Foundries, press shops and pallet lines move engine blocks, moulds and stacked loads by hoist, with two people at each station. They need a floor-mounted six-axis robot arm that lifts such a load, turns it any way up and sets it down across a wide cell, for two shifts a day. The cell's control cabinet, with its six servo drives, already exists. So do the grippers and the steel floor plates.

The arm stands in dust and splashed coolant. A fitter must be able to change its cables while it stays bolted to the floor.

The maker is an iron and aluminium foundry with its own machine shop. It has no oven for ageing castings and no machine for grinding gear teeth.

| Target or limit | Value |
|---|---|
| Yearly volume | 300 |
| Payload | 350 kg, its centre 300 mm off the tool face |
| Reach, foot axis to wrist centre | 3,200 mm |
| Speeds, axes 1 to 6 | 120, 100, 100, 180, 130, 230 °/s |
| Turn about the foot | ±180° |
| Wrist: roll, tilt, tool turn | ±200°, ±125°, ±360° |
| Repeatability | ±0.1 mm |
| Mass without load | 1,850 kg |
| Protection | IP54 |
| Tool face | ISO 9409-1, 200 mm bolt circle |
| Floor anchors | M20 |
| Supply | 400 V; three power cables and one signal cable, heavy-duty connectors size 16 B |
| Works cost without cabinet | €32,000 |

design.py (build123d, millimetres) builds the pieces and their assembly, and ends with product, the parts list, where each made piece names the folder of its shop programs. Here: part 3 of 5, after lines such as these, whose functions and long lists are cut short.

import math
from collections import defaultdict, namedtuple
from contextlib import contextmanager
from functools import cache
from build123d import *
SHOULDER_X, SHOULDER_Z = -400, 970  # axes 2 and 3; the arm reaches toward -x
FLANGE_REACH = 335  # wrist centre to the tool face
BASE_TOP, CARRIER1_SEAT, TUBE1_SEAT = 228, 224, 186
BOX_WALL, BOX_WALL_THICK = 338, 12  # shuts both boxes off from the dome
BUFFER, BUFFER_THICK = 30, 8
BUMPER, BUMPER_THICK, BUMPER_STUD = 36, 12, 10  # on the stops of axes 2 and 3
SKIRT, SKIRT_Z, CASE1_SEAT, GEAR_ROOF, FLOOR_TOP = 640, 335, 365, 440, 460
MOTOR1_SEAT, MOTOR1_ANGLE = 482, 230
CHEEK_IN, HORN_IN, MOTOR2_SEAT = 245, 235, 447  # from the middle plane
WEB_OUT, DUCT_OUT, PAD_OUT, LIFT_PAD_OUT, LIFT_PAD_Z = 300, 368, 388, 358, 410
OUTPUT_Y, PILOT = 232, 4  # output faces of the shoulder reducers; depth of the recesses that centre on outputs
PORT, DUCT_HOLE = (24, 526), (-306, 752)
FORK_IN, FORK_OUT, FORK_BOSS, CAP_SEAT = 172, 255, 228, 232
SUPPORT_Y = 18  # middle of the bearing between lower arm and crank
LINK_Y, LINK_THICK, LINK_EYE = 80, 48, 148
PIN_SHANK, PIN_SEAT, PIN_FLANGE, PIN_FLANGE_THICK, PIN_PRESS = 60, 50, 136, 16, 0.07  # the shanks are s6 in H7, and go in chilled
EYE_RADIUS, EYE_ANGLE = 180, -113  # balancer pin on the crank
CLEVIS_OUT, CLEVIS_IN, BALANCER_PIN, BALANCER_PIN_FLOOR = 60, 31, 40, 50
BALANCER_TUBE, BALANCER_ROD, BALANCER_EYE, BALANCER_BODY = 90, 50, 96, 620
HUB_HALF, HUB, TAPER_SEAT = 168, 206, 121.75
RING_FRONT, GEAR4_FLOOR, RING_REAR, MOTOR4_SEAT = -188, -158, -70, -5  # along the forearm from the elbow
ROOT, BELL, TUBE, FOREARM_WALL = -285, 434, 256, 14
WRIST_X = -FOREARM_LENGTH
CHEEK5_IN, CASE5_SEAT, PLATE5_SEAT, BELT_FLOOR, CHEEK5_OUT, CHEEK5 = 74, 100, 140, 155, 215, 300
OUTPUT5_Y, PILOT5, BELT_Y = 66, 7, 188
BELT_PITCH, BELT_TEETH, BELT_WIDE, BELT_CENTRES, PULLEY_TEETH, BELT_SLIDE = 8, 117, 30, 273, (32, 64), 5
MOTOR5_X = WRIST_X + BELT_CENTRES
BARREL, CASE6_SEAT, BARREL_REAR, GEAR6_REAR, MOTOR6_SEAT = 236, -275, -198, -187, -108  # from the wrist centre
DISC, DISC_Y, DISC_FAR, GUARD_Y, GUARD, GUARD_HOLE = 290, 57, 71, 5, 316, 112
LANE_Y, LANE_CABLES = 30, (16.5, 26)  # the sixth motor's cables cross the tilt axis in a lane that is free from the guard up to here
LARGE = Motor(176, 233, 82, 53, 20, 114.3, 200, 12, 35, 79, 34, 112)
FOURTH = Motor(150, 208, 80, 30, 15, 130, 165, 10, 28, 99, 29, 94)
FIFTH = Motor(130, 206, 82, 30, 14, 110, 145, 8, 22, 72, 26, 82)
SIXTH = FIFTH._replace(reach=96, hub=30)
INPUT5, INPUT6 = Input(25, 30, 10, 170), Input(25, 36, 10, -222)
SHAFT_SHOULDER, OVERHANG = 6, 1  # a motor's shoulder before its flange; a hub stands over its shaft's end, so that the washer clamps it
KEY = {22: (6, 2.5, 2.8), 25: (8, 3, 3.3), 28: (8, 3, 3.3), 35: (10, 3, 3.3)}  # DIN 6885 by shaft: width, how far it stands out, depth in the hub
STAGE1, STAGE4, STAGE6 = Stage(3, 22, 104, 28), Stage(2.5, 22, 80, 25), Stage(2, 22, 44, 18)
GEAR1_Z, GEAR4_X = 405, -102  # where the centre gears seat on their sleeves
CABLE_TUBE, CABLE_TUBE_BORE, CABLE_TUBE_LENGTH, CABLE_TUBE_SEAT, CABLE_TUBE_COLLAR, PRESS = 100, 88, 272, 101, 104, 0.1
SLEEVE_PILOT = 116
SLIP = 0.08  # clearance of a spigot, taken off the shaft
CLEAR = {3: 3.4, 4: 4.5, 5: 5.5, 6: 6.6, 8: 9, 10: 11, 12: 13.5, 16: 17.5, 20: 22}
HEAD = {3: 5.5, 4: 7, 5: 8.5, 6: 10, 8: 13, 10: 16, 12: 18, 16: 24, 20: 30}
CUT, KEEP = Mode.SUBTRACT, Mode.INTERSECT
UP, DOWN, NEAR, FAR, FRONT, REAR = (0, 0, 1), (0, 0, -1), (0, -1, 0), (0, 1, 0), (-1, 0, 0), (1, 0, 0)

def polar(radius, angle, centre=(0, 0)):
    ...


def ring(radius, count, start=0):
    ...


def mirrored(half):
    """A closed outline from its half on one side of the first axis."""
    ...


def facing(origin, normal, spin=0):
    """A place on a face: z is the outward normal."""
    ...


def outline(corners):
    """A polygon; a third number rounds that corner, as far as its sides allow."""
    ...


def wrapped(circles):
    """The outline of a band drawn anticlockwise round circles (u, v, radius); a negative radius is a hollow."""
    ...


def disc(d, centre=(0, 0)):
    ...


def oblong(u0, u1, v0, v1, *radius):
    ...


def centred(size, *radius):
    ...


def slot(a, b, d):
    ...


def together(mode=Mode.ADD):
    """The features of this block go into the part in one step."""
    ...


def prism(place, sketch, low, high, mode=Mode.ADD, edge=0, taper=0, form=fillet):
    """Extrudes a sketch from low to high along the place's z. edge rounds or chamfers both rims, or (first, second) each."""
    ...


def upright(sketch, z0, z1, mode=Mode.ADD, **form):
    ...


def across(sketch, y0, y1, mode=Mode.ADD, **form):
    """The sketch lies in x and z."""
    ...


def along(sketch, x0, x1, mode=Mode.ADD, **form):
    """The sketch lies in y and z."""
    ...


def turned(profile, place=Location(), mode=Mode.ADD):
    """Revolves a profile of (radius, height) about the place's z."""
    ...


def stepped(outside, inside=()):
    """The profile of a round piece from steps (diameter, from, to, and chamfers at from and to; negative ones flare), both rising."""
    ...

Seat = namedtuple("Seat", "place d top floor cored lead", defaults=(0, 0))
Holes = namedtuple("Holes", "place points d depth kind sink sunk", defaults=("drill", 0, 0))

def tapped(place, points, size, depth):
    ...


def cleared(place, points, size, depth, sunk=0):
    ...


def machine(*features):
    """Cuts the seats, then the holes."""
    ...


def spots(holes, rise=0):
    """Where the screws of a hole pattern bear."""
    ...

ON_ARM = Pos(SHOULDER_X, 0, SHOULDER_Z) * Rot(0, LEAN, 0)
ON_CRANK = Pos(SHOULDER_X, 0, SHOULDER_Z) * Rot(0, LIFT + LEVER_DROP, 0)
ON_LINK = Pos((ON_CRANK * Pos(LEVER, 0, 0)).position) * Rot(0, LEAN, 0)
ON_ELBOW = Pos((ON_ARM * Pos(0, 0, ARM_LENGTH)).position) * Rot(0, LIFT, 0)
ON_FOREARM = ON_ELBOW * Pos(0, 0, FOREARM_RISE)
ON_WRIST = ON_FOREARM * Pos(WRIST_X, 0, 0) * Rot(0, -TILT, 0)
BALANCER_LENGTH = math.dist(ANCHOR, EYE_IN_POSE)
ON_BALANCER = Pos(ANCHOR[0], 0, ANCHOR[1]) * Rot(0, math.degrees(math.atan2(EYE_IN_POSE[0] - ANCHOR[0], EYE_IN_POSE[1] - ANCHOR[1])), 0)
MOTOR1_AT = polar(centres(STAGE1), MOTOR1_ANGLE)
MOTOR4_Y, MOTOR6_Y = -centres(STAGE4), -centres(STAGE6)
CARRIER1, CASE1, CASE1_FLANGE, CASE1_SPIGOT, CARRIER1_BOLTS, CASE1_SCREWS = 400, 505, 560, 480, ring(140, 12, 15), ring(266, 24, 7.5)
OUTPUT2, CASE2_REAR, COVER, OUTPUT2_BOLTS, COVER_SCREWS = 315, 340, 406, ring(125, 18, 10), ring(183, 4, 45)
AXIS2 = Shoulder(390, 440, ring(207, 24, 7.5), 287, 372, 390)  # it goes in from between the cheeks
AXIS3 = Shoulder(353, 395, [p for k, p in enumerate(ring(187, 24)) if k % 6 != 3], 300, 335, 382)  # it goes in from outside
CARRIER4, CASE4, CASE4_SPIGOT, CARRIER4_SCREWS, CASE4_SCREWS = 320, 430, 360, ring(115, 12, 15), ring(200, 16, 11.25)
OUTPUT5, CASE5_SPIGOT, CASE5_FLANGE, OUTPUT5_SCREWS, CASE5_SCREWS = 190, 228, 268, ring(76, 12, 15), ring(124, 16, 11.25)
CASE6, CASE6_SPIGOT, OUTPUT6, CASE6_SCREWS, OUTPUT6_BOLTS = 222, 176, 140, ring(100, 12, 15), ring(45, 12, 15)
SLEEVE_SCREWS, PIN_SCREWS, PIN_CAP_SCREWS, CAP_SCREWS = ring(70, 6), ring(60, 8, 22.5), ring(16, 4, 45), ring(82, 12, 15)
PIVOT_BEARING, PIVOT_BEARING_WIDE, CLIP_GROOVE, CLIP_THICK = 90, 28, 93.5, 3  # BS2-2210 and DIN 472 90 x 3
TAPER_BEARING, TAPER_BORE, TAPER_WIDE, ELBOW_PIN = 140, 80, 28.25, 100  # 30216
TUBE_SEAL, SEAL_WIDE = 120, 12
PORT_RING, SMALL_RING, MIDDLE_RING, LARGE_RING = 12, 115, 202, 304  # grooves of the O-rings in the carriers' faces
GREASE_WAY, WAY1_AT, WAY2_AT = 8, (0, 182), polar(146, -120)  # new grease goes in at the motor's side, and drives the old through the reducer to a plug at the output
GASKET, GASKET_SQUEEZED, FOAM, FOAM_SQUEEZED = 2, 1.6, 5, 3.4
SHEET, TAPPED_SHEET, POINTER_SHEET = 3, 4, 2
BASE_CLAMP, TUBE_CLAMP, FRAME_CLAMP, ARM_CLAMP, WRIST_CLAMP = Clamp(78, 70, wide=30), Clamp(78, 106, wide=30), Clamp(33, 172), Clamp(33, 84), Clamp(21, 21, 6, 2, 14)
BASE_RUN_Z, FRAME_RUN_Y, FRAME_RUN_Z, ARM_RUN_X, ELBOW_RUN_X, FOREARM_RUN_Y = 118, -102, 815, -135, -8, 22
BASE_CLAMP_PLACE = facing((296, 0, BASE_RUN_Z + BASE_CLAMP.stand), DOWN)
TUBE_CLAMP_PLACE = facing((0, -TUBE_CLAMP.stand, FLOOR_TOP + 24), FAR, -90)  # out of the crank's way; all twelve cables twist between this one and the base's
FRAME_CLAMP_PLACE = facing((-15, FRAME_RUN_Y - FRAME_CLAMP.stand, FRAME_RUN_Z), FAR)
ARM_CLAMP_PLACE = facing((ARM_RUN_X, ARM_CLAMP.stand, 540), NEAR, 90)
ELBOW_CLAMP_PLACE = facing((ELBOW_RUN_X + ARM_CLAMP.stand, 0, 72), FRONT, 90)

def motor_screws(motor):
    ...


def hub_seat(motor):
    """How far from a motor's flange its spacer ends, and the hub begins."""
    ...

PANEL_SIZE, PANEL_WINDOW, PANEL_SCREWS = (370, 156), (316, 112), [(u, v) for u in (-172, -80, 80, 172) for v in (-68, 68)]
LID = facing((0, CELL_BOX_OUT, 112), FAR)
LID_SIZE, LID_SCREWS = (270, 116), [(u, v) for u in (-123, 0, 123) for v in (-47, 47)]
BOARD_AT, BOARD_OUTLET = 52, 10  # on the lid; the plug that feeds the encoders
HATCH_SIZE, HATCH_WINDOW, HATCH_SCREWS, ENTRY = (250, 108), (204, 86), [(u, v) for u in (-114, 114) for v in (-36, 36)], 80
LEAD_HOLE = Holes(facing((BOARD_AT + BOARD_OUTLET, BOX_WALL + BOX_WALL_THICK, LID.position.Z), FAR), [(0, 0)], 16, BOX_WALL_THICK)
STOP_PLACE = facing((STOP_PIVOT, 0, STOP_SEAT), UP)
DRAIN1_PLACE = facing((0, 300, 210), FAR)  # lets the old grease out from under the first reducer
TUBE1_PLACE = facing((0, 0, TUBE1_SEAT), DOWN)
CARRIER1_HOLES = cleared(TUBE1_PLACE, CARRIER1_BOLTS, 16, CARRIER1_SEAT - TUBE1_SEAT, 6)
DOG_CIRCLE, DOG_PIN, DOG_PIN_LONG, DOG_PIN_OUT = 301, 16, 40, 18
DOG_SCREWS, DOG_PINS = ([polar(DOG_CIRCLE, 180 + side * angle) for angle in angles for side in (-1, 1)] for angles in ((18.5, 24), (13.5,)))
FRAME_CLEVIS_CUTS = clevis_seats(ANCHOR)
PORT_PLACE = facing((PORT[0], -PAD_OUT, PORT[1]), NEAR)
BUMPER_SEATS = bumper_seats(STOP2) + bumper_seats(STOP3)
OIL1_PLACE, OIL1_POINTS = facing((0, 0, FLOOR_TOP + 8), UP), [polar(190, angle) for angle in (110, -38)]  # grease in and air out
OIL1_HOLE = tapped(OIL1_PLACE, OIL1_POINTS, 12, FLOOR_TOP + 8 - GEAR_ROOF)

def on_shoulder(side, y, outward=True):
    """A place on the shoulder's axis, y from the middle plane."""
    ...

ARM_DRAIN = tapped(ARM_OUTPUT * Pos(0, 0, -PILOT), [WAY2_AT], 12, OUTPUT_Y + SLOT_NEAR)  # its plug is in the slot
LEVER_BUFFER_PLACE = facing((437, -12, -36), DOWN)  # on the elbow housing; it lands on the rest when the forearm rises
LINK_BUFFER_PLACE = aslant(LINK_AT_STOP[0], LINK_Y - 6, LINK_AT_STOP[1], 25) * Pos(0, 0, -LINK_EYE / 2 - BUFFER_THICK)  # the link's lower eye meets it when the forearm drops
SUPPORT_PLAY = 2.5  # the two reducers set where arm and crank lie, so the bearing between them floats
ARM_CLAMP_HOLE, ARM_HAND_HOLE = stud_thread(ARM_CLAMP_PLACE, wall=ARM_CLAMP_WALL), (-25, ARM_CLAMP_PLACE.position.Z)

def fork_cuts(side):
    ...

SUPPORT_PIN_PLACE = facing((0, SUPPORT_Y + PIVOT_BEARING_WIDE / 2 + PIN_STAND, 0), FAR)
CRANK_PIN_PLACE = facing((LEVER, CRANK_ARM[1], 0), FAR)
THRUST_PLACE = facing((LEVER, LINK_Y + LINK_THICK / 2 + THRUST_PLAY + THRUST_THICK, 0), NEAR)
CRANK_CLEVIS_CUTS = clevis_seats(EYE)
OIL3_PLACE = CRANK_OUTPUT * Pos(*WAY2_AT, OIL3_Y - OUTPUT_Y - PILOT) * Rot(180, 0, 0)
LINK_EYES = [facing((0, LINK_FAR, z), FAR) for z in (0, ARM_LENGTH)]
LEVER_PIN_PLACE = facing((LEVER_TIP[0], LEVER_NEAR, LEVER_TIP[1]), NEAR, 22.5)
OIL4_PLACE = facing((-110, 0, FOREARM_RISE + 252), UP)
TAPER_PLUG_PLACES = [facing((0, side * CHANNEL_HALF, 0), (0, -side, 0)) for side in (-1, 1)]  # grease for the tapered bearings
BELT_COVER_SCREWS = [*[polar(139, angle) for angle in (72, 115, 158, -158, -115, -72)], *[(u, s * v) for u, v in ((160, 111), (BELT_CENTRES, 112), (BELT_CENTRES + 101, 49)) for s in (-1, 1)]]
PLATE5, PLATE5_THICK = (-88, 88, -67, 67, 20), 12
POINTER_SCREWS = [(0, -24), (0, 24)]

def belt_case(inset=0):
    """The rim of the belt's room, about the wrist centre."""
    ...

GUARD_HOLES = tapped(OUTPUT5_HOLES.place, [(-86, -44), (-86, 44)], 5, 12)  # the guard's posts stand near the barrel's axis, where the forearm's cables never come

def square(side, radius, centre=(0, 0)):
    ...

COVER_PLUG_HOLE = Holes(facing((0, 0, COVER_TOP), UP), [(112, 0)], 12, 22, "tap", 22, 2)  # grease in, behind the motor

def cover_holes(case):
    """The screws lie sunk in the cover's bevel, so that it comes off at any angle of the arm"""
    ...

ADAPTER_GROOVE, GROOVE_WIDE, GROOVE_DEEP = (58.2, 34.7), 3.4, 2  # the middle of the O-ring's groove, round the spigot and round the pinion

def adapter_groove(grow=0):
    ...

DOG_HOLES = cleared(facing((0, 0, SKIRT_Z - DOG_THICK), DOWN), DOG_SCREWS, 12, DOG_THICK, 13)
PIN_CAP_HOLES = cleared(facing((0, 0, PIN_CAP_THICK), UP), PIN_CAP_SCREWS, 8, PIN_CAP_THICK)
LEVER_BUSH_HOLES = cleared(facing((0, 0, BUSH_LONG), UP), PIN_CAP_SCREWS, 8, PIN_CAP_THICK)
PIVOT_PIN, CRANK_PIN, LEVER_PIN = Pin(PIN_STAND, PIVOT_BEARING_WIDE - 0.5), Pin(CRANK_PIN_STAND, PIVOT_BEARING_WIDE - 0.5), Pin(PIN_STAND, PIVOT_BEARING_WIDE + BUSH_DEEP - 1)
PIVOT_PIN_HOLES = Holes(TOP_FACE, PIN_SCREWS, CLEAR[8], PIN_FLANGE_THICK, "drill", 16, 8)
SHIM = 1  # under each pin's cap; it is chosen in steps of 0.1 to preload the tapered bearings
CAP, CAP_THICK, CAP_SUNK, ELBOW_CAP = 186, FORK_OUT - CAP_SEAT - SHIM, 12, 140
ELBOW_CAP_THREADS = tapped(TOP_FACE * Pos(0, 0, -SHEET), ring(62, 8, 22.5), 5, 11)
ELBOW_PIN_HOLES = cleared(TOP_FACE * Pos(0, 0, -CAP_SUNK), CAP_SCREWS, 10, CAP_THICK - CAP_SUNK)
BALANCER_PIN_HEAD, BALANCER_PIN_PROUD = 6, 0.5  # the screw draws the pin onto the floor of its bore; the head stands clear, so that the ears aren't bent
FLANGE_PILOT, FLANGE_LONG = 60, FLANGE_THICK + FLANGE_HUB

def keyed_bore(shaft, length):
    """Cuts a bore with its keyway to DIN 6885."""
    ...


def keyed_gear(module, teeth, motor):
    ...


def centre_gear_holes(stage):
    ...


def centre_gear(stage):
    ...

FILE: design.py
def make_swivel_pinion():
    return keyed_gear(STAGE1.module, STAGE1.pinion, LARGE)


def make_swivel_gear():
    return centre_gear(STAGE1)


def make_forearm_pinion():
    return keyed_gear(STAGE4.module, STAGE4.pinion, FOURTH)


def make_forearm_gear():
    return centre_gear(STAGE4)


def make_flange_pinion():
    return keyed_gear(STAGE6.module, STAGE6.pinion, SIXTH)


def make_flange_gear():
    return keyed_gear(STAGE6.module, STAGE6.wheel, INPUT6)


SPACER_WALL = 6


@cache
def make_shaft_spacer(motor):
    """It stands on the motor's shoulder, over the key, and the hub is clamped against it."""
    long = hub_seat(motor) - SHAFT_SHOULDER
    with BuildPart() as spacer:
        turned(stepped([(motor.shaft + 2 * SPACER_WALL, 0, long, 0.3, 0.3)]))
        keyed_bore(motor.shaft, long)
    return spacer.part


# ---------------------------------------------------------------- sheet pieces
SOCKETS, SOCKET_WINDOW, SOCKET_SCREWS = (-120, -40, 40, 120), (35, 86), [(u, v) for u in (-16, 16) for v in (-51.5, 51.5)]  # bulkhead housings, size 16 B: three for power, one for signals
BOARD, BOARD_THICK, BOARD_SPACER = (96, 56), 1.6, 5
BOARD_SCREWS = [(u, v) for u in (-44, 44) for v in (-24, 24)]
BATTERY_AT, BATTERY_EAR, BATTERY_SCREWS = -56, 6, [(-42, 0), (42, 0)]
PANEL_THREADS = tapped(facing((0, 0, TAPPED_SHEET), UP), [(at + u, v) for at in SOCKETS for u, v in SOCKET_SCREWS], 4, TAPPED_SHEET)
LID_THREADS = [tapped(facing((at, 0, TAPPED_SHEET), UP), points, size, TAPPED_SHEET) for at, points, size in ((BOARD_AT, BOARD_SCREWS, 3), (BATTERY_AT, BATTERY_SCREWS, 4))]


def cut_sheet(shape, thick, windows=(), screws=(), size=6, threaded=()):
    with BuildPart() as sheet:
        upright(shape, 0, thick)
        with together(CUT):
            for window in windows:
                upright(window, 0, thick)
        machine(cleared(facing((0, 0, thick), UP), screws, size, thick), *threaded)
    return sheet.part


def make_connector_plate():
    return cut_sheet(centred(PANEL_SIZE, 8), TAPPED_SHEET, [Pos(at, 0) * centred(SOCKET_WINDOW, 2) for at in SOCKETS], PANEL_SCREWS, threaded=[PANEL_THREADS])


def make_connector_gasket():
    return cut_sheet(centred(PANEL_SIZE, 8), GASKET, [centred(PANEL_WINDOW, 12)], PANEL_SCREWS)


def make_battery_lid():
    return cut_sheet(centred(LID_SIZE, 8), TAPPED_SHEET, [], LID_SCREWS, threaded=LID_THREADS)


def make_battery_gasket():
    return cut_sheet(centred(LID_SIZE, 8), GASKET, [centred((220, 70), 10)], LID_SCREWS)


def make_belt_cover():
    return cut_sheet(belt_case(2), SHEET, [], BELT_COVER_SCREWS)


def make_belt_gasket():
    return cut_sheet(belt_case(2), GASKET, [belt_case(22)], BELT_COVER_SCREWS)


def make_hatch_plate():
    return cut_sheet(centred(HATCH_SIZE, 12), TAPPED_SHEET, [disc(ENTRY)], HATCH_SCREWS)


def make_hatch_gasket():
    """Foam, since the wall is as cast."""
    return cut_sheet(centred(HATCH_SIZE, 12), FOAM, [centred(HATCH_WINDOW, 20)], HATCH_SCREWS)


@cache
def make_elbow_cap():
    return cut_sheet(disc(ELBOW_CAP), SHEET, [], ELBOW_CAP_THREADS.points, 5)


@cache
def make_shim():
    return cut_sheet(disc(CAP), SHIM, [disc(ELBOW_PIN + 1)], CAP_SCREWS, 10)


def make_cable_guard():
    r = GUARD / 2
    with BuildSketch(mode=Mode.PRIVATE) as shape:
        add(disc(GUARD) - oblong(-r, -20, -r, r))
        add(outline(mirrored([(-104, 74, 6), (-50, 86, 24), (-34, 112, 20), (-56, 146, 8), (-20, math.sqrt(r**2 - 20**2)), (0, 0)])))
    return cut_sheet(shape.sketch, SHEET, [disc(CLEAR[6], (0, side * GUARD_HOLE)) for side in (-1, 1)], GUARD_HOLES.points, 5)


def make_zero_pointer():
    return cut_sheet(outline(mirrored([(-15, 37, 2), (22, 37, 4), (46, 12, 14), (126, 12, 2)])), POINTER_SHEET, [], POINTER_SCREWS, 5)


def make_backup_board():
    return cut_sheet(centred(BOARD), BOARD_THICK, [disc(3.2, point) for point in BOARD_SCREWS])


# ---------------------------------------------------------------- bought: motors
RUN = 0.1  # between the parts of a bought unit
PLUG_REACH = 20


def round_piece(outside, inside=(), *features):
    with BuildPart() as piece:
        turned(stepped(outside, inside))
        machine(*features)
    return piece.part


def keyed_end(shaft, shoulder, end, screw, short=0.5):
    """Adds a shaft end with its key and thread; the key starts short of the shoulder."""
    wide, proud, _ = KEY[shaft]
    with together():
        turned(stepped([(shaft - 0.02, shoulder, end, 0, 0.5)]))
        along(slot((0, shoulder + short + wide / 2), (0, end - 1 - wide / 2), wide - 0.02), 0, shaft / 2 + proud)
    machine(end_thread(end, screw))


def end_thread(at, screw):
    return tapped(facing((0, 0, at), UP), [(0, 0)], screw, 3 * screw)


def input_thread(end):
    return end_thread(end.seat + end.hub - OVERHANG, end.screw)


def motor_rooms(motor):
    """Encoder, brake and rotor: diameter, from, to."""
    return (60, 6 - motor.length - motor.cap_length, -motor.length), (0.7 * motor.side, -0.92 * motor.length, -0.72 * motor.length), (motor.rotor + 1, -0.64 * motor.length, -26)


def motor_plugs(motor):
    """Power and encoder plug: height above the axis, place along it."""
    if motor is LARGE:
        return (motor.side / 2 + 56, 28 - motor.length), (motor.cap / 2 + 22, -motor.length - 28)
    return (motor.side / 2 + 30, 40 - motor.length), (motor.side / 2 + 24, -motor.length - 16)


@cache
def make_motor_housing(motor):
    half, rear, journal = motor.side / 2, -0.8 * motor.length, motor.shaft + 5 + RUN
    flat = half - motor.side // 5
    if motor is LARGE:
        flutes = [square(76, 12, corner) for corner in ring(98 * math.sqrt(2), 4, 45)]
    else:
        flutes = [Rot(0, 0, angle) * disc(9, (half, side * (half - 28))) for angle in range(0, 360, 90) for side in (-1, 1)]
    encoder, brake, rotor = motor_rooms(motor)
    with BuildPart() as housing:
        with together():
            upright(square(motor.side, 10), -motor.flange, 0, edge=(2, 0))
            upright(square(motor.side - 4, 6) - flutes, rear, -motor.flange)
            upright(outline([(u, v, 5) for u, v in mirrored([(half, flat), (flat, half), (-flat, half), (-half, flat)])]), -motor.length, rear, edge=(4, 1))
            upright(square(motor.cap, 14), -motor.length - motor.cap_length, -motor.length, edge=(5, 0))
            turned(stepped([(motor.spigot - SLIP, 0, 5, 0, 1)]))
            for (high, z), foot, d in zip(motor_plugs(motor), (half, motor.cap / 2), (36, 24) if motor is LARGE else (26, 22)):
                if motor is LARGE:
                    across(square(d + 12, 5, (0, z)), foot - 4, high - 18, edge=(0, 3))
                    across(disc(d, (0, z)), foot, high, edge=(0, 2))
                else:
                    across(square(d - 4, 4, (0, z)), foot - 4, high)
                    along(disc(d, (high, z)), -PLUG_REACH, PLUG_REACH + 10, edge=2)
        turned(stepped([encoder, (journal, encoder[2], brake[1]), brake, (journal, brake[2], rotor[1]), rotor, (journal, rotor[2], 5)]), mode=CUT)
        ring_groove(math.ceil(motor.spigot), 0, -1)
        machine(Holes(facing((0, 0, -motor.length), DOWN), motor_screws(motor), CLEAR[motor.screw], motor.length, "drill", HEAD[motor.screw] + 2, motor.length - motor.flange))
    return housing.part


@cache
def make_motor_rotor(motor):
    _, low, high = motor_rooms(motor)[2]
    journal = motor.shaft + 5
    with BuildPart() as rotor:
        turned(stepped([(12, -motor.length - 14, 2 - motor.length), (journal, 2 - motor.length, low + RUN), (motor.rotor, low + RUN, high - RUN), (journal, high - RUN, SHAFT_SHOULDER)]))
        keyed_end(motor.shaft, SHAFT_SHOULDER, motor.reach, motor.screw, 8)
    return rotor.part


@cache
def make_motor_brake(motor):
    d, low, high = motor_rooms(motor)[1]
    return round_piece([(d, low, high)], [(motor.shaft + 6, low, high)])


@cache
def make_motor_encoder(motor):
    d, low, high = motor_rooms(motor)[0]
    return round_piece([(d, low, high)], [(0, low, high - 15), (12.5, high - 15, high)])


# ---------------------------------------------------------------- bought: cycloidal reducers inside
CORD, INPUT_JOURNAL = 2.5, 35  # O-rings; the inputs of axes 5 and 6


def housed(d, low, high, collar, first, last):
    """A bore with the room of a main bearing in it."""
    return [(d + RUN, low, first), (collar + RUN, first, last), (d + RUN, last, high)]


def collared(d, low, high, collar, first, last):
    """What turns in such a bore."""
    return [(d - SLIP, low, first + RUN / 2, 1, 0), (collar, first + RUN / 2, last - RUN / 2), (d - SLIP, last - RUN / 2, high, 0, 1)]


def ring_groove(spigot, face, way, centre=(0, 0)):
    """Cuts the groove of an O-ring into a face: it is squeezed by a fifth, and fills 72% of it."""
    turned([(spigot / 2, face), (spigot / 2 + GROOVE_WIDE, face), (spigot / 2 + GROOVE_WIDE, face + GROOVE_DEEP * way), (spigot / 2, face + GROOVE_DEEP * way)], Pos(*centre), CUT)


def at_height(z, normal=UP):
    return facing((0, 0, z), normal)


CASE1_HOLES = cleared(at_height(CASE1_SEAT - 25, DOWN), CASE1_SCREWS, 12, 25)
CARRIER1_THREADS = tapped(at_height(CARRIER1_SEAT, DOWN), CARRIER1_BOLTS, 16, 32)
CASE2_FRONT = CHEEK_IN + 2
CASE2_HOLES = Holes(at_height(CASE2_FRONT, DOWN), AXIS2.screws, CLEAR[12], AXIS2.seat - CASE2_FRONT, "drill", 19, 13)
CASE3_HOLES = Holes(at_height(AXIS3.cover_seat), AXIS3.screws, CLEAR[12], AXIS3.cover_seat - AXIS3.seat, "drill", 19, 13)
OUTPUT2_RINGS = (MIDDLE_RING, LARGE_RING)  # inside and outside the bolts
CASE4_HOLES = cleared(at_height(RING_FRONT - 4), CASE4_SCREWS, 12, RING_FRONT - 4 - ROOT, 70)
CARRIER4_THREADS = tapped(at_height(RING_FRONT + PILOT), CARRIER4_SCREWS, 12, 26)
CASE5_HOLES = Holes(at_height(CHEEK5_IN + 1, DOWN), CASE5_SCREWS, CLEAR[10], CASE5_SEAT - CHEEK5_IN - 1, "drill", 17, 11)
OUTPUT5_THREADS = tapped(at_height(OUTPUT5_Y, DOWN), OUTPUT5_SCREWS, 12, 24)
OUTPUT6_X = FLANGE_LONG - FLANGE_REACH
CASE6_HOLES = cleared(at_height(CASE6_SEAT - 34, DOWN), CASE6_SCREWS, 10, 34, 11)
OUTPUT6_HOLES = cleared(at_height(-225), OUTPUT6_BOLTS, 10, -225 - OUTPUT6_X, 10)
PULLEY_Y, INPUT2_TIP = PLATE5_SEAT - PLATE5_THICK + hub_seat(FIFTH), 290
DRAIN4_X, DRAIN6_X = -277, -292
DRAIN4, DRAIN6 = (tapped(facing((side * (d / 2 - 1), 0, x), (side, 0, 0)), [(0, 0)], 8, 12) for side, d, x in ((-1, CASE4, DRAIN4_X), (1, CASE6, DRAIN6_X)))  # on the cases' far side


def cover_threads(case):
    return tapped(at_height(case.cover_seat), COVER_SCREWS, 10, 26)


def output_holes(case):
    return cleared(at_height(case.end - 2), OUTPUT2_BOLTS, 16, case.end - 2 - OUTPUT_Y, case.end - 352)


def grease_way(centre, start, end, d=GREASE_WAY):
    return Holes(at_height(start), [centre], d, start - end)


def drain_cuts(drain, bore):
    """A case's port: the face for its plug, its thread, and the hole to the ring groove in the carrier."""
    return [Seat(drain.place, 15, 2, 0), drain, Holes(drain.place, drain.points, 6.8, abs(drain.place.position.X) - bore / 2 + 2)]


def drained(carrier, d, x, rear, radius):
    """A way from the carrier's rear face to a ring groove under the case's port."""
    with BuildPart() as piece:
        add(carrier)
        turned(stepped([(d, x - 3, x + 3)], [(d - 6, x - 3, x + 3)]), mode=CUT)
        machine(grease_way((radius, 0), rear, x - 3, 6), Holes(facing((d / 2, 0, x), REAR), [(0, 0)], 5, d / 2 - radius))
    return piece.part


def sleeve_threads(seat):
    return tapped(at_height(seat), SLEEVE_SCREWS, 8, 14)


def grooved(outside, inside, grooves, *holes):
    with BuildPart() as piece:
        turned(stepped(outside, inside))
        for groove in grooves:
            ring_groove(*groove)
        machine(*holes)
    return piece.part


def reducer_sleeve(start, seat, stage):
    """The hollow input of axes 1 and 4, which carries the centre gear."""
    return round_piece([*collared(136, start + 1, seat - 14, 150, start + 25, start + 45), (164, seat - 14, seat), (SLEEVE_PILOT - SLIP, seat, seat + stage.wide, 0, 1)], [(CABLE_TUBE + 6, start + 1, seat + stage.wide)], sleeve_threads(seat))


def reducer_shaft(start, end):
    """The keyed input of axes 5 and 6."""
    with BuildPart() as shaft:
        turned(stepped(collared(INPUT_JOURNAL, start + 1, end.seat, 60, start + 15, start + 35)))
        keyed_end(end.shaft, end.seat, end.seat + end.hub - OVERHANG, end.screw)
    return shaft.part


def make_swivel_reducer_case():
    return grooved([(CASE1, BASE_TOP + 4, CASE1_SEAT - 25, 2, 0), (CASE1_FLANGE, CASE1_SEAT - 25, CASE1_SEAT), (CASE1_SPIGOT - SLIP, CASE1_SEAT, 385, 0, 1)], housed(CARRIER1, BASE_TOP + 4, 385, 430, 270, 330), [(CASE1_SPIGOT, CASE1_SEAT, -1)], CASE1_HOLES)


def make_swivel_reducer_carrier():
    return grooved(collared(CARRIER1, CARRIER1_SEAT, 375, 430, 270, 330), [(CABLE_TUBE + 6, CARRIER1_SEAT, 300), *housed(136, 300, 375, 150, 325, 345)], [(SMALL_RING, CARRIER1_SEAT, 1), (PORT_RING, CARRIER1_SEAT, 1, WAY1_AT)],
                   CARRIER1_THREADS, grease_way(WAY1_AT, 375, CARRIER1_SEAT))


def make_swivel_reducer_sleeve():
    return reducer_sleeve(300, GEAR1_Z, STAGE1)


def make_shoulder_reducer_case():
    spigot, flange, _, seat, cover_seat, end = AXIS2
    return grooved([(flange, CASE2_FRONT, seat, 1, 1), (spigot - SLIP, seat, cover_seat, 0, 2), (CASE2_REAR - SLIP, cover_seat, end, 0, 1)], housed(OUTPUT2, CASE2_FRONT, end, 360, 262, 302),
                   [(CASE2_REAR, cover_seat, -1)], CASE2_HOLES, cover_threads(AXIS2))


def make_crank_reducer_case():
    spigot, flange, _, seat, cover_seat, end = AXIS3
    return grooved([(spigot - SLIP, 243, seat, 1, 0), (flange, seat, cover_seat), (CASE2_REAR - SLIP, cover_seat, end, 0, 1)], housed(OUTPUT2, 243, end, 335, 262, 292),
                   [(spigot, seat, 1), (CASE2_REAR, cover_seat, -1)], CASE3_HOLES, cover_threads(AXIS3))


def shoulder_carrier(case, *bearing):
    end = case.end - 2
    return grooved(collared(OUTPUT2, OUTPUT_Y, end, *bearing), [(0, OUTPUT_Y, 270), (48 + RUN, 270, 354), (62, 354, end)], [(d, OUTPUT_Y, 1) for d in OUTPUT2_RINGS], output_holes(case), grease_way(WAY2_AT, end, OUTPUT_Y))


def make_shoulder_reducer_carrier():
    return shoulder_carrier(AXIS2, 360, 262, 302)


def make_crank_reducer_carrier():
    return shoulder_carrier(AXIS3, 335, 262, 292)


@cache
def make_shoulder_input_gear():
    """It stands on the motor's spacer; a long screw through its tip holds it."""
    long = MOTOR2_SEAT - hub_seat(LARGE) - INPUT2_TIP
    with BuildPart() as gear:
        turned(stepped([(58, 0, 44), (48, 44, long, 0, 1)], [(CLEAR[12], 0, long)]))
        keyed_bore(LARGE.shaft, LARGE.hub)
    return gear.part


def make_forearm_reducer_case():
    with BuildPart() as case:
        add(grooved([(CASE4_SPIGOT - SLIP, ROOT - 18, ROOT, 1, 0), (CASE4, ROOT, RING_FRONT - 4, 1, 3)], [(138, ROOT - 18, -298), *housed(CARRIER4, -298, RING_FRONT - 4, 344, -270, -225)], [(CASE4_SPIGOT, ROOT, 1)], CASE4_HOLES, *drain_cuts(DRAIN4, CARRIER4)))
        with together(CUT):
            turned(stepped([(CASE4 + 2, ROOT + 20, ROOT + 22)], [(CASE4 - 2, ROOT + 20, ROOT + 22)]))  # the seam behind its flange
            for u, v in CASE4_SCREWS:  # windows at the screws' heads
                prism(Rot(0, 0, math.degrees(math.atan2(v, u))), outline(mirrored([(200, 9), (CASE4 / 2 + 1, 26)])), ROOT + 23, ROOT + 45)
    return case.part


def make_forearm_reducer_carrier():
    rear = RING_FRONT + PILOT
    return drained(grooved(collared(CARRIER4, -297, rear, 344, -270, -225), housed(136, -297, rear, 150, -278, -258), [(LARGE_RING, rear, -1)], CARRIER4_THREADS), CARRIER4, DRAIN4_X, rear, 81)


def make_forearm_reducer_sleeve():
    return reducer_sleeve(-303, GEAR4_X, STAGE4)


def make_wrist_reducer_case():
    front = CHEEK5_IN + 1
    return round_piece([(CASE5_FLANGE, front, CASE5_SEAT), (CASE5_SPIGOT - SLIP, CASE5_SEAT, 166, 0, 2)], [*housed(OUTPUT5, front, 150, 208, 88, 114), (INPUT_JOURNAL + RUN, 150, 166)], CASE5_HOLES)


def make_wrist_reducer_carrier():
    return round_piece(collared(OUTPUT5, OUTPUT5_Y, 149, 208, 88, 114), [(0, OUTPUT5_Y, 100), *housed(INPUT_JOURNAL, 100, 149, 60, 115, 135)], OUTPUT5_THREADS)


def make_wrist_reducer_shaft():
    return reducer_shaft(100, INPUT5)


def make_flange_reducer_case():
    return grooved([(CASE6, CASE6_SEAT - 34, CASE6_SEAT, 2, 1), (CASE6_SPIGOT - SLIP, CASE6_SEAT, -225, 0, 1)], housed(OUTPUT6, CASE6_SEAT - 34, -225, 156, -270, -245), [(CASE6_SPIGOT, CASE6_SEAT, -1)],
                   CASE6_HOLES, *drain_cuts(DRAIN6, OUTPUT6))


def make_flange_reducer_carrier():
    carrier = grooved([(FLANGE_PILOT - SLIP, OUTPUT6_X - 3, OUTPUT6_X, 0.5, 0), *collared(OUTPUT6, OUTPUT6_X, -225, 156, -270, -245)], [(0, OUTPUT6_X - 3, -280), *housed(INPUT_JOURNAL, -280, -225, 60, -265, -245)], [(SMALL_RING, OUTPUT6_X, 1)], OUTPUT6_HOLES)
    return drained(carrier, OUTPUT6, DRAIN6_X, -225, 61)


def make_flange_reducer_shaft():
    return reducer_shaft(-280, INPUT6)


# ---------------------------------------------------------------- bought: belt drive of axis 5 (HTD 8M)
PULLEY_RADII = [teeth * BELT_PITCH / (2 * math.pi) for teeth in PULLEY_TEETH]
BELT_SLANT = math.asin((PULLEY_RADII[1] - PULLEY_RADII[0]) / BELT_CENTRES)
BELT_RUN, BELT_LAND = BELT_CENTRES * math.cos(BELT_SLANT), 0.69
BELT_TOOTH = [(-2.4, 0), (-1.7, 2.4), (0, 3.2), (1.7, 2.4), (2.4, 0)]  # along the belt, depth


def on_belt(s, out):
    """The point s along the pitch line, clockwise from the large pulley's top, and out from it."""
    (small, large), a = PULLEY_RADII, BELT_SLANT
    for centre, radius, start, sweep in ((0, large, math.pi / 2 - a, 0), (BELT_CENTRES, small, math.pi / 2 - a, math.pi - 2 * a), (0, large, a - math.pi / 2, math.pi + 2 * a)):
        turn = min(s / radius, sweep)
        s -= turn * radius
        if s <= BELT_RUN:
            angle = start - turn
            return centre + (radius + out) * math.cos(angle) + s * math.sin(angle), (radius + out) * math.sin(angle) - s * math.cos(angle)
        s -= BELT_RUN


def make_belt():
    with BuildPart() as belt:
        back = wrapped([(0, 0, PULLEY_RADII[1] + 1.9), (BELT_CENTRES, 0, PULLEY_RADII[0] + 1.9)])
        teeth = outline([on_belt((k + 0.5) * BELT_PITCH + u, -BELT_LAND - deep) for k in range(BELT_TEETH) for u, deep in BELT_TOOTH][::-1])
        upright(back - teeth, -BELT_WIDE / 2, BELT_WIDE / 2)
    return belt.part


def make_pulley(which):
    teeth, rim = PULLEY_TEETH[which], PULLEY_RADII[which] - BELT_LAND
    s = (BELT_RUN, 2 * BELT_RUN + PULLEY_RADII[0] * (math.pi - 2 * BELT_SLANT))[which]
    u, v = on_belt((math.ceil(s / BELT_PITCH) + 0.5) * BELT_PITCH, 0)
    first = math.degrees(math.atan2(v, u - BELT_CENTRES * (1 - which)))
    seat, end = ((PULLEY_Y, FIFTH), (INPUT5.seat, INPUT5))[which]
    low, high = (BELT_Y - seat + way * (BELT_WIDE / 2 + 3) for way in (-1, 1))
    with BuildPart() as pulley:
        upright(disc(2 * rim) - [disc(5.6, point) for point in ring(rim - 0.9, teeth, first)], low, high)
        upright(disc(2 * rim + 7), *((low, low + 1.5), (high - 1.5, high))[which])  # one flange each, on opposite sides: the belt slides onto the small pulley, and the large pulley into the belt
        with together(CUT):
            upright(disc(38), low - 1, 0)
            upright(disc(38), end.hub, high)
        keyed_bore(end.shaft, end.hub)
    return pulley.part


# ---------------------------------------------------------------- bought: balancer, bearings, seals, fasteners, electrics
BALANCER_SHORTEST, BALANCER_LONGEST, PISTON_TO_EYE = 770, 1090, 490  # the stroke outlasts the way to the stops


def balancer_eye(z, play):
    """play: to each of its ears, which are as cast."""
    across(disc(BALANCER_EYE, (0, z)) - disc(BALANCER_PIN + 0.02, (0, z)), play - CLEVIS_IN, CLEVIS_IN - play, edge=2)


def make_balancer_cylinder():
    low, high = BALANCER_SHORTEST - PISTON_TO_EYE - 30, BALANCER_LONGEST - PISTON_TO_EYE
    with BuildPart() as cylinder:
        turned(stepped([(44, 34, 170), (BALANCER_TUBE, 170, BALANCER_BODY, 14, 4)], [(0, 34, low), (75, low, high), (BALANCER_ROD + RUN, high, BALANCER_BODY)]))
        balancer_eye(0, PILOT + 3)
    return cylinder.part


def make_balancer_rod():
    piston = BALANCER_LENGTH - PISTON_TO_EYE
    with BuildPart() as rod:
        turned(stepped([(75 - RUN, piston - 30, piston), (BALANCER_ROD, piston, BALANCER_LENGTH - 34)]))
        balancer_eye(BALANCER_LENGTH, 2)
    return rod.part


@cache
def make_pivot_outer_ring():
    return round_piece([(PIVOT_BEARING, -PIVOT_BEARING_WIDE, 0, 1, 1)], housed(66, -PIVOT_BEARING_WIDE, 0, 80, 4 - PIVOT_BEARING_WIDE, -4))


@cache
def make_pivot_inner_ring():
    return round_piece(collared(66, -PIVOT_BEARING_WIDE, 0, 80, 4 - PIVOT_BEARING_WIDE, -4), [(PIN_SEAT, -PIVOT_BEARING_WIDE, 0, 1, 1)])


@cache
def make_circlip():
    with BuildPart() as clip:
        upright(disc(CLIP_GROOVE) - disc(79.5, (0, -1)) - oblong(-7, 7, -50, 0) + [disc(9, polar(40, angle)) - disc(3, polar(40, angle)) for angle in (-73, -107)], 0, CLIP_THICK)
    return clip.part


@cache
def make_taper_outer_ring():
    with BuildPart() as cup:
        turned([(58.2, 0), (TAPER_BEARING / 2, 0, 2), (TAPER_BEARING / 2, 22), (64.5, 22)])
    return cup.part


@cache
def make_taper_inner_ring():
    with BuildPart() as cone_ring:
        turned([(TAPER_BORE / 2, 2.25), (58.8, 2.25), (64.45, 22), (55, 25), (55, TAPER_WIDE), (TAPER_BORE / 2, TAPER_WIDE, 2.5)])
    return cone_ring.part


@cache
def make_lip_seal(outside):
    """Its lip bears on a shaft of 100; the open side is toward -z."""
    r, rim = CABLE_TUBE / 2, outside / 2 + 0.15  # the rubber jacket is larger than its bore
    with BuildPart() as seal:
        turned([(r + 2.5, 0), (rim, 0), (rim, 1 - SEAL_WIDE), (rim - 1, -SEAL_WIDE), (rim - 3, -SEAL_WIDE), (rim - 3, -3), (r + 4, -3), (r + 4, -11), (r + 2.5, -11), (r - 0.6, -8.5)])
    return seal.part


@cache
def make_o_ring(spigot):
    with BuildPart() as seal:
        Torus((spigot + 1 + CORD) / 2, CORD / 2)
    return seal.part


def make_adapter_ring():
    """A round O-ring, as it lies in the adapter's groove."""
    with BuildPart() as seal:
        path = adapter_groove().outer_wire()
        sweep(Plane(path @ 0, z_dir=path % 0) * disc(CORD), path)
    return seal.part


SOCKET = {3: 2.5, 4: 3, 5: 4, 6: 5, 8: 6, 10: 8, 12: 10, 16: 14}
END_WASHER = {8: (28, 3), 10: (34, 3), 12: (44, 4)}  # ISO 7094


def hexagon(flats):
    return outline(ring(flats / math.sqrt(3), 6))

@cache
def make_screw(size, length):
    with BuildPart() as screw:
        turned(stepped([(size, -length, 0), (HEAD[size], 0, size, 0, size / 10)]))
        upright(hexagon(SOCKET[size]), size / 2, size, CUT)
    return screw.part


@cache
def make_washer(bore, outside, thick):
    return round_piece([(outside, 0, thick)], [(bore, 0, thick)])


@cache
def make_end_washer(size):
    return make_washer(CLEAR[size], *END_WASHER[size])


@cache
def make_dowel(d, length):
    return round_piece([(d, 0, length, d / 10, d / 10)])


@cache
def make_grease_plug(size):
    with BuildPart() as plug:
        turned(stepped([(size, -size, 0), (1.5 * size + 1, 0, size / 4 + 1, 0, 0.5)]))
        upright(hexagon(size / 2), -3, size, CUT)
    return plug.part


@cache
def make_buffer():
    with BuildPart() as buffer:
        turned([(0, -10), (4, -10), (4, 0), (BUFFER / 2, 0), (BUFFER / 2, BUFFER_THICK, 4), (0, BUFFER_THICK)])
    return buffer.part


@cache
def make_bumper():
    with BuildPart() as bumper:
        turned([(0, -14), (BUMPER_STUD / 2, -14), (BUMPER_STUD / 2, 0), (BUMPER / 2, 0), (BUMPER / 2, BUMPER_THICK, 5), (0, BUMPER_THICK)])
    return bumper.part


GUARD_POST_THREAD = tapped(at_height(LANE_Y - GUARD_Y - SHEET), [(0, 0)], 5, 12)


@cache
def make_guard_post():
    with BuildPart() as post:
        upright(disc(5), -8, 0)
        upright(hexagon(13), 0, GUARD_POST_THREAD.place.position.Z)
        machine(GUARD_POST_THREAD)
    return post.part


def make_port_plug():
    return round_piece([(48, -12, 0, 2, 0), (55, 0, 3, 0, 1)], [(0, -12, 0), (36, 0, 3, 0, 2)])


@cache
def make_grommet():
    return round_piece([(72, -12, 0, 2, 0)], [(44, -12, 0, 3, 3)])


def make_cable_entry():
    """Split rubber, with a hole that grips each cable."""
    with BuildPart() as entry:
        turned(stepped([(ENTRY + 2, -12, 0, 2, 0), (ENTRY + 10, 0, 3, 0, 1)]))
        with together(CUT):
            for d, (a, b) in piercings():
                upright(disc(d, (-a, -b)), -12, 3)
    return entry.part


def make_lead_grommet():
    return round_piece([(LEAD_HOLE.d + 1, -BOX_WALL_THICK, 0, 1, 0), (LEAD_HOLE.d + 8, 0, 2)], [(BACKUP_LEAD, -BOX_WALL_THICK, 2)])


@cache
def make_cable_clamp(clamp):
    """A rubber-lined ring on a hexagon post; the cables run along x. In the two large ones a pierced insert grips each cable."""
    centre = (0, clamp.stand)
    holes = {BASE_CLAMP: piercings(), TUBE_CLAMP: [(d, (b, a)) for d, (a, b) in piercings()[:-1]]}.get(clamp, [(clamp.bore, (0, 0))])
    with BuildPart() as piece:
        with together():
            upright(disc(clamp.stud), -1.25 * clamp.stud, 0)
            upright(hexagon(clamp.stud + 5), 0, clamp.stand - clamp.bore / 2 - 0.5)
            along(disc(clamp.bore + 2 * clamp.wall, centre) - [Pos(*centre) * disc(*hole) for hole in holes], -clamp.wide / 2, clamp.wide / 2)
    return piece.part


@cache
def make_socket():
    with BuildPart() as socket:
        with together():
            upright(centred((43, 113), 5), 0, 5)
            upright(centred((43, 93), 6), 5, 29)
            upright(centred((SOCKET_WINDOW[0] - 2, SOCKET_WINDOW[1] - 4), 3), -18, 0)
            for end in (-1, 1):  # the two levers that latch the plug's hood
                for side in (-1, 1):
                    along(slot((end * 28, 19), (end * 43, 60), 12), side * 20, side * 25)
                along(disc(10, (end * 43, 60)), -22, 22)
        upright(centred((35, 84), 4), 12, 29, CUT)
        machine(cleared(at_height(5), SOCKET_SCREWS, 4, 5))
    return socket.part


def make_battery():
    with BuildPart() as battery:
        upright(centred((96, 18), 4), 0, BATTERY_EAR)
        upright(centred((70, 58), 8), 0, 30, edge=(0, 5))
        machine(cleared(at_height(BATTERY_EAR), BATTERY_SCREWS, 4, BATTERY_EAR))
    return battery.part


# ---------------------------------------------------------------- putting it together
COPIES, BODIES, JOINS = defaultdict(list), defaultdict(list), []
HOME, OVER = Location(), Rot(180, 0, 0)


def fit(piece, body, *places):
    """Places copies of a piece on a body, and gives their names."""
    names = [f"{piece}-{len(COPIES[piece]) + k + 1}" for k in range(len(places))]
    COPIES[piece] += places
    BODIES[body] += names
    return names


def point(place, *local):
    return [round(v, 3) for v in (place * Pos(*local or (0, 0, 0))).position]


def way(place, local=UP, length=1):
    return [round(v * length, 5) for v in (place * Pos(local)).position - place.position]


def first(names):
    return {"put": names}


def step(names, place, travel, local=UP):
    """They come down the place's z."""
    return {"put": names, "from": way(place, local), "travel": travel}


def simple(piece, body, place, travel, local=UP):
    return step(fit(piece, body, place), place, travel, local)


def group(name, steps, place, travel, local=UP):
    return [{"group": name, "steps": steps}, step([f"@{name}"], place, travel, local)]


def via(step_, *moves):
    """The same step, reached from the side."""
    return {"put": step_["put"], "path": [[v * step_["travel"] for v in step_["from"]], *moves]} if moves else step_


def screws(size, length, body, places, on=HOME):
    places = [on * place for place in places]
    lock = " with nylon patch" if size <= 4 else " with thread lock" if length < 2.75 * size else ""  # short screws stretch too little to stay tight; the patch also shuts a thread that goes through
    return step(fit(f"Screw M{size}x{length}{lock}", body, *places), places[0], length + 14)


def end_clamp(size, body, place):
    """The washer draws a keyed hub against its shoulder; thread lock holds the screw."""
    return [simple(f"End washer M{size}", body, place, 40), screws(size, round(2.5 * size), body, [place * Pos(0, 0, END_WASHER[size][1])])]


def o_ring(spigot, body, face):
    """It lies in the groove of a flange whose face looks along z."""
    return simple(f"O-ring {spigot + 1}", body, face * Pos(0, 0, -1), 70)


def motor_with(name, motor, piece, body, rotor, place, spin):
    """A motor and what its shaft carries."""
    shaft = place * Rot(0, 0, spin)
    unit = [*fit(f"{name} motor", body, place), *fit(f"{name} motor rotor", rotor, shaft), *fit(f"{name} motor brake", body, place), *fit(f"{name} motor encoder", body, place)]
    hub = [simple(f"{name} shaft spacer", rotor, shaft * Pos(0, 0, SHAFT_SHOULDER), motor.reach), simple(piece, rotor, shaft * Pos(0, 0, hub_seat(motor)), motor.hub + 2)]
    sealed = [first(unit), o_ring(math.ceil(motor.spigot), body, place) | {"travel": motor.reach + 10}]
    if piece.endswith("input gear"):
        return [*sealed, *hub, screws(12, 100, rotor, [shaft * Pos(0, 0, MOTOR2_SEAT - INPUT2_TIP)])]
    return [*sealed, *hub, *end_clamp(motor.screw, rotor, shaft * Pos(0, 0, motor.reach + OVERHANG))]


def motor_fixing(motor, length, body, place):
    fixing = screws(motor.screw, length, body, [Pos(u, v, -motor.flange) * OVER for u, v in motor_screws(motor)], place)
    return fixing | {"travel": motor.length + length}


def pressed(step_, into):
    JOINS.extend([name, into, "press"] for name in step_["put"])
    return step_


def pivot_bearing(housing, outer_body, inner_body, place, play=0):
    """Its outer face lies at the place."""
    rings = [*fit("Pivot bearing outer ring", outer_body, place), *fit("Pivot bearing inner ring", inner_body, place)]
    clip = simple("Circlip", outer_body, place * Pos(0, 0, play), 20)
    JOINS.append([*clip["put"], housing, "snap"])
    return [step(rings, place, 50), clip]


def pin_head(name, pin, housing, body, place, *aside):
    return [via(pressed(simple(name, body, place, sum(pin) + 3), housing), *aside), via(screws(8, 20, body, spots(PIVOT_PIN_HOLES), place), *aside)]


def behind_bearing(pin, place):
    return place * Pos(0, 0, -pin.stand - PIVOT_BEARING_WIDE) * OVER


def pin_cap(pin, body, place, *aside):
    end = behind_bearing(pin, place)
    return [via(simple("Pin cap", body, end, 30), *aside), via(screws(8, 30, body, spots(PIN_CAP_HOLES), end), *aside)]


def balancer_pin(body, face):
    place = face * Pos(0, 0, BALANCER_PIN_PROUD)
    return [simple("Balancer pin", body, place, 112), screws(12, 120, body, [place * Pos(0, 0, -7)])]


def sheet_cover(piece, thick, gasket, body, place, points, fittings=()):
    seat = place * Pos(0, 0, GASKET_SQUEEZED)
    cover = group(piece.lower(), [first(fit(piece, body, seat)), *fittings], place, 50) if fittings else [simple(piece, body, seat, 20)]
    return [simple(gasket, body, place * Pos(0, 0, (GASKET_SQUEEZED - GASKET) / 2), 20), *cover, screws(6, 16, body, [Pos(u, v, thick) for u, v in points], seat)]


MOTOR1 = facing((*MOTOR1_AT, MOTOR1_SEAT), DOWN, -90)
MOTOR2, MOTOR3 = facing((SHOULDER_X, -MOTOR2_SEAT, SHOULDER_Z), FAR), facing((SHOULDER_X, MOTOR2_SEAT, SHOULDER_Z), NEAR, -90)
MOTOR4 = ON_FOREARM * facing((MOTOR4_SEAT, MOTOR4_Y, 0), FRONT, 180)
MOTOR5 = ON_FOREARM * facing((MOTOR5_X, PLATE5_SEAT - PLATE5_THICK, 0), FAR, -90)
MOTOR6 = ON_WRIST * facing((MOTOR6_SEAT, MOTOR6_Y, 0), FRONT, 180)
AXIS4_PLACE, AXIS5_PLACE, AXIS6_PLACE = ON_FOREARM * facing((0, 0, 0), REAR, 180), ON_FOREARM * facing((WRIST_X, 0, 0), FAR), ON_WRIST * facing((0, 0, 0), REAR)
TOOL = ON_WRIST * facing((-FLANGE_REACH, 0, 0), FRONT)
HALF_PITCH = 180 / STAGE1.pinion
LID_INSIDE = LID * Pos(0, 0, GASKET_SQUEEZED) * OVER


def swivel_steps():
    turn = Rot(0, 0, MOTOR1_ANGLE)
    base = first(fit("Base", "base", HOME))
    reducer = [*fit("Swivel reducer case", "frame", HOME), *fit("Swivel reducer carrier", "base", HOME), *fit("Swivel reducer sleeve", "swivel gear", turn)]
    gear = turn * Pos(0, 0, GEAR1_Z)
    frame = [first(fit("Swivel frame", "frame", HOME)), pressed(simple("Tube seal", "frame", at_height(GEAR_ROOF + SEAL_WIDE), 130, DOWN), "Swivel frame-1"),
             pressed(step(fit("Dog dowel", "frame", *[Pos(*centre, SKIRT_Z - DOG_PIN_OUT) for centre in DOG_PINS]), HOME, DOG_PIN_LONG, DOWN), "Swivel frame-1")]
    return [
        base, simple("Grease plug", "base", DRAIN1_PLACE, 18),
        simple("Stop lever", "stop lever", STOP_PLACE * Pos(0, 0, 0.1), 60), pressed(simple("Stop pin", "base", STOP_PLACE, 90), "Base-1"),
        *group("swivel", [
            first(reducer), o_ring(SMALL_RING, "base", at_height(CARRIER1_SEAT, DOWN)), o_ring(PORT_RING, "base", facing((*WAY1_AT, CARRIER1_SEAT), DOWN)),
            simple("Swivel gear", "swivel gear", gear, 35), screws(8, 30, "swivel gear", spots(centre_gear_holes(STAGE1)), gear),
            o_ring(CASE1_SPIGOT, "frame", at_height(CASE1_SEAT)), *group("frame", frame, HOME, 110), screws(12, 45, "frame", spots(CASE1_HOLES)),
            simple("Stop dog", "frame", HOME, 110, DOWN), screws(12, 40, "frame", spots(DOG_HOLES))], HOME, 60),
        screws(16, 60, "base", spots(CARRIER1_HOLES)), pressed(simple("Cable tube", "base", TUBE1_PLACE, CABLE_TUBE_LENGTH + 190), "Base-1"),
        simple("Base cable clamp", "base", BASE_CLAMP_PLACE, 230), via(simple("Tube cable clamp", "frame", TUBE_CLAMP_PLACE, 20), way(HOME, UP, 800)),
        *group("motor 1", motor_with("Large", LARGE, "Swivel pinion", "frame", "rotor 1", MOTOR1, 90 - MOTOR1_ANGLE - HALF_PITCH), HOME, 850), motor_fixing(LARGE, 40, "frame", MOTOR1),
        step(fit("Grease plug", "frame", *spots(OIL1_HOLE)), OIL1_PLACE, 800),
        pressed(simple("Port plug", "frame", PORT_PLACE, 20), "Swivel frame-1"), *[simple("Bumper", "frame", place, 25) for place in BUMPER_SEATS]]


def shoulder_reducer(name, side, body, *rings):
    """The reducer of axis 2 or 3 with its O-rings, built aside."""
    place = on_shoulder(side, 0)
    reducer = [*fit(f"{name} reducer case", "frame", place), *fit(f"{name} reducer carrier", body, place)]
    return {"group": f"{body} reducer", "steps": [first(reducer), *rings, *[o_ring(d, body, place * at_height(OUTPUT_Y, DOWN)) for d in OUTPUT2_RINGS]]}


def shoulder_drive(name, case, side, body, rotor, motor, cover_screw):
    place = on_shoulder(side, 0)
    return [
        screws(16, 140, body, spots(output_holes(case)), place), o_ring(CASE2_REAR, "frame", place * at_height(case.cover_seat)),
        simple(f"{name} cover", "frame", place, 80), screws(10, cover_screw, "frame", spots(cover_holes(case)), place), simple("Grease plug", "frame", place * spots(COVER_PLUG_HOLE)[0], 18),
        pressed(simple("Grommet", "frame", facing((DUCT_HOLE[0], side * (DUCT_OUT - 3), DUCT_HOLE[1]), (0, side, 0)), 60), "Swivel frame-1"),
        *group(f"{body} motor", motor_with("Large", LARGE, f"{name} input gear", "frame", rotor, motor, 0), place, 180), motor_fixing(LARGE, 40, "frame", motor)]


def arm_steps():
    near, far = on_shoulder(-1, 0), on_shoulder(1, 0)
    support = ON_ARM * facing((0, SUPPORT_Y + PIVOT_BEARING_WIDE / 2, 0), FAR)
    spring = [*fit("Balancer cylinder", "balancer", ON_BALANCER), *fit("Balancer rod", "balancer rod", ON_BALANCER)]
    arm = [first(fit("Lower arm", "lower arm", ON_ARM)), via(simple("Arm cable clamp", "lower arm", ON_ARM * ARM_CLAMP_PLACE, 20), way(ON_ARM, REAR, ARM_HAND_HOLE[0] - ARM_RUN_X), way(ON_ARM, FAR, 250)),
           simple("Buffer", "lower arm", ON_ARM * LINK_BUFFER_PLACE, 20),
           simple("Grease plug", "lower arm", ON_ARM * spots(ARM_DRAIN, -ARM_DRAIN.depth)[0] * OVER, 18), *pivot_bearing("Lower arm-1", "lower arm", "crank", support, SUPPORT_PLAY)]
    return [
        shoulder_reducer("Shoulder", -1, "lower arm"), via(step(["@lower arm reducer"], HOME, 165, FAR), way(HOME, UP, 500)), via(screws(12, 50, "frame", spots(CASE2_HOLES), near) | {"travel": 90}, way(HOME, UP, 600)),
        {"group": "arm and crank", "steps": [
            first(fit("Crank", "crank", ON_CRANK)), *pin_head("Crank pin", CRANK_PIN, "Crank-1", "crank", ON_CRANK * CRANK_PIN_PLACE),
            simple("Grease plug", "crank", ON_CRANK * OIL3_PLACE, 18), step(spring, ON_CRANK * Rot(0, -EYE_ANGLE, 0), 200, REAR), *balancer_pin("crank", ON_CRANK * CRANK_CLEVIS_CUTS[0].place),
            *group("lower arm", arm, HOME, 330, NEAR), *pin_head("Pivot pin", PIVOT_PIN, "Crank-1", "crank", ON_CRANK * SUPPORT_PIN_PLACE, way(HOME, FAR, 200)),
            *pin_cap(PIVOT_PIN, "crank", ON_CRANK * SUPPORT_PIN_PLACE, way(ON_ARM, FRONT, 400))]},
        via(step(["@arm and crank"], HOME, PILOT + 0.5, FAR), way(HOME, UP, 800)), *shoulder_drive("Shoulder", AXIS2, -1, "lower arm", "rotor 2", MOTOR2, 45),
        shoulder_reducer("Crank", 1, "crank", o_ring(AXIS3.spigot, "frame", far * at_height(AXIS3.seat, DOWN))), step(["@crank reducer"], far, 180), screws(12, 50, "frame", spots(CASE3_HOLES), far),
        *shoulder_drive("Crank", AXIS3, 1, "crank", "rotor 3", MOTOR3, 80),
        *balancer_pin("frame", FRAME_CLEVIS_CUTS[0].place), via(simple("Frame cable clamp", "frame", FRAME_CLAMP_PLACE, 20), way(HOME, REAR, 600))]


def elbow_steps():
    below, behind = way(ON_ELBOW, DOWN, 260), [way(HOME, REAR, 500)]
    housing = [first(fit("Elbow housing", "elbow", ON_ELBOW)), simple("Grease plug", "elbow", ON_ELBOW * OIL4_PLACE, 18), simple("Buffer", "elbow", ON_ELBOW * LEVER_BUFFER_PLACE, 20),
               *[via(simple("Grease plug", "elbow", ON_ELBOW * place, 18), below) for place in TAPER_PLUG_PLACES], via(simple("Arm cable clamp", "elbow", ON_ELBOW * ELBOW_CLAMP_PLACE, 100), below)]
    link, pins = [first(fit("Rear link", "link", ON_LINK))], []
    for side in (-1, 1):
        seat, cap = ON_ELBOW * facing((0, side * TAPER_SEAT, 0), (0, side, 0)), ON_ARM * fork_cuts(side)[0].place
        housing += [step([*fit("Taper bearing outer ring", "elbow", seat), *fit("Taper bearing inner ring", "lower arm", seat)], seat, 55),
                    pressed(simple("Elbow seal", "elbow", seat * Pos(0, 0, HUB_HALF - 1 - TAPER_SEAT), 20), "Elbow housing-1")]
        pins += [simple("Shim", "lower arm", cap * Pos(0, 0, CAP_SEAT - FORK_OUT), 40), simple("Elbow pin", "lower arm", cap, 140), screws(10, 25, "lower arm", spots(ELBOW_PIN_HOLES), cap),
                 simple("Elbow cap", "lower arm", cap * ELBOW_CAP_THREADS.place, 30), screws(5, 10, "lower arm", spots(ELBOW_CAP_THREADS, SHEET), cap)]
    for eye, body in zip(LINK_EYES, ("crank", "elbow")):
        link += pivot_bearing("Rear link-1", "link", body, ON_LINK * eye * Pos(0, 0, (PIVOT_BEARING_WIDE - LINK_THICK) / 2))
    lever = ON_ELBOW * LEVER_PIN_PLACE
    bush = behind_bearing(LEVER_PIN, lever)
    return [simple("Thrust washer", "crank", ON_CRANK * THRUST_PLACE, 60), *group("link", link, HOME, 60, NEAR), *pin_cap(CRANK_PIN, "crank", ON_CRANK * CRANK_PIN_PLACE, *behind),
            *group("elbow", housing, ON_ARM, 350), *pins, *pin_head("Lever pin", LEVER_PIN, "Elbow housing-1", "elbow", lever),
            pressed(simple("Lever bush", "elbow", bush, 60), "Elbow housing-1"), screws(8, 30, "elbow", spots(LEVER_BUSH_HOLES), bush)]
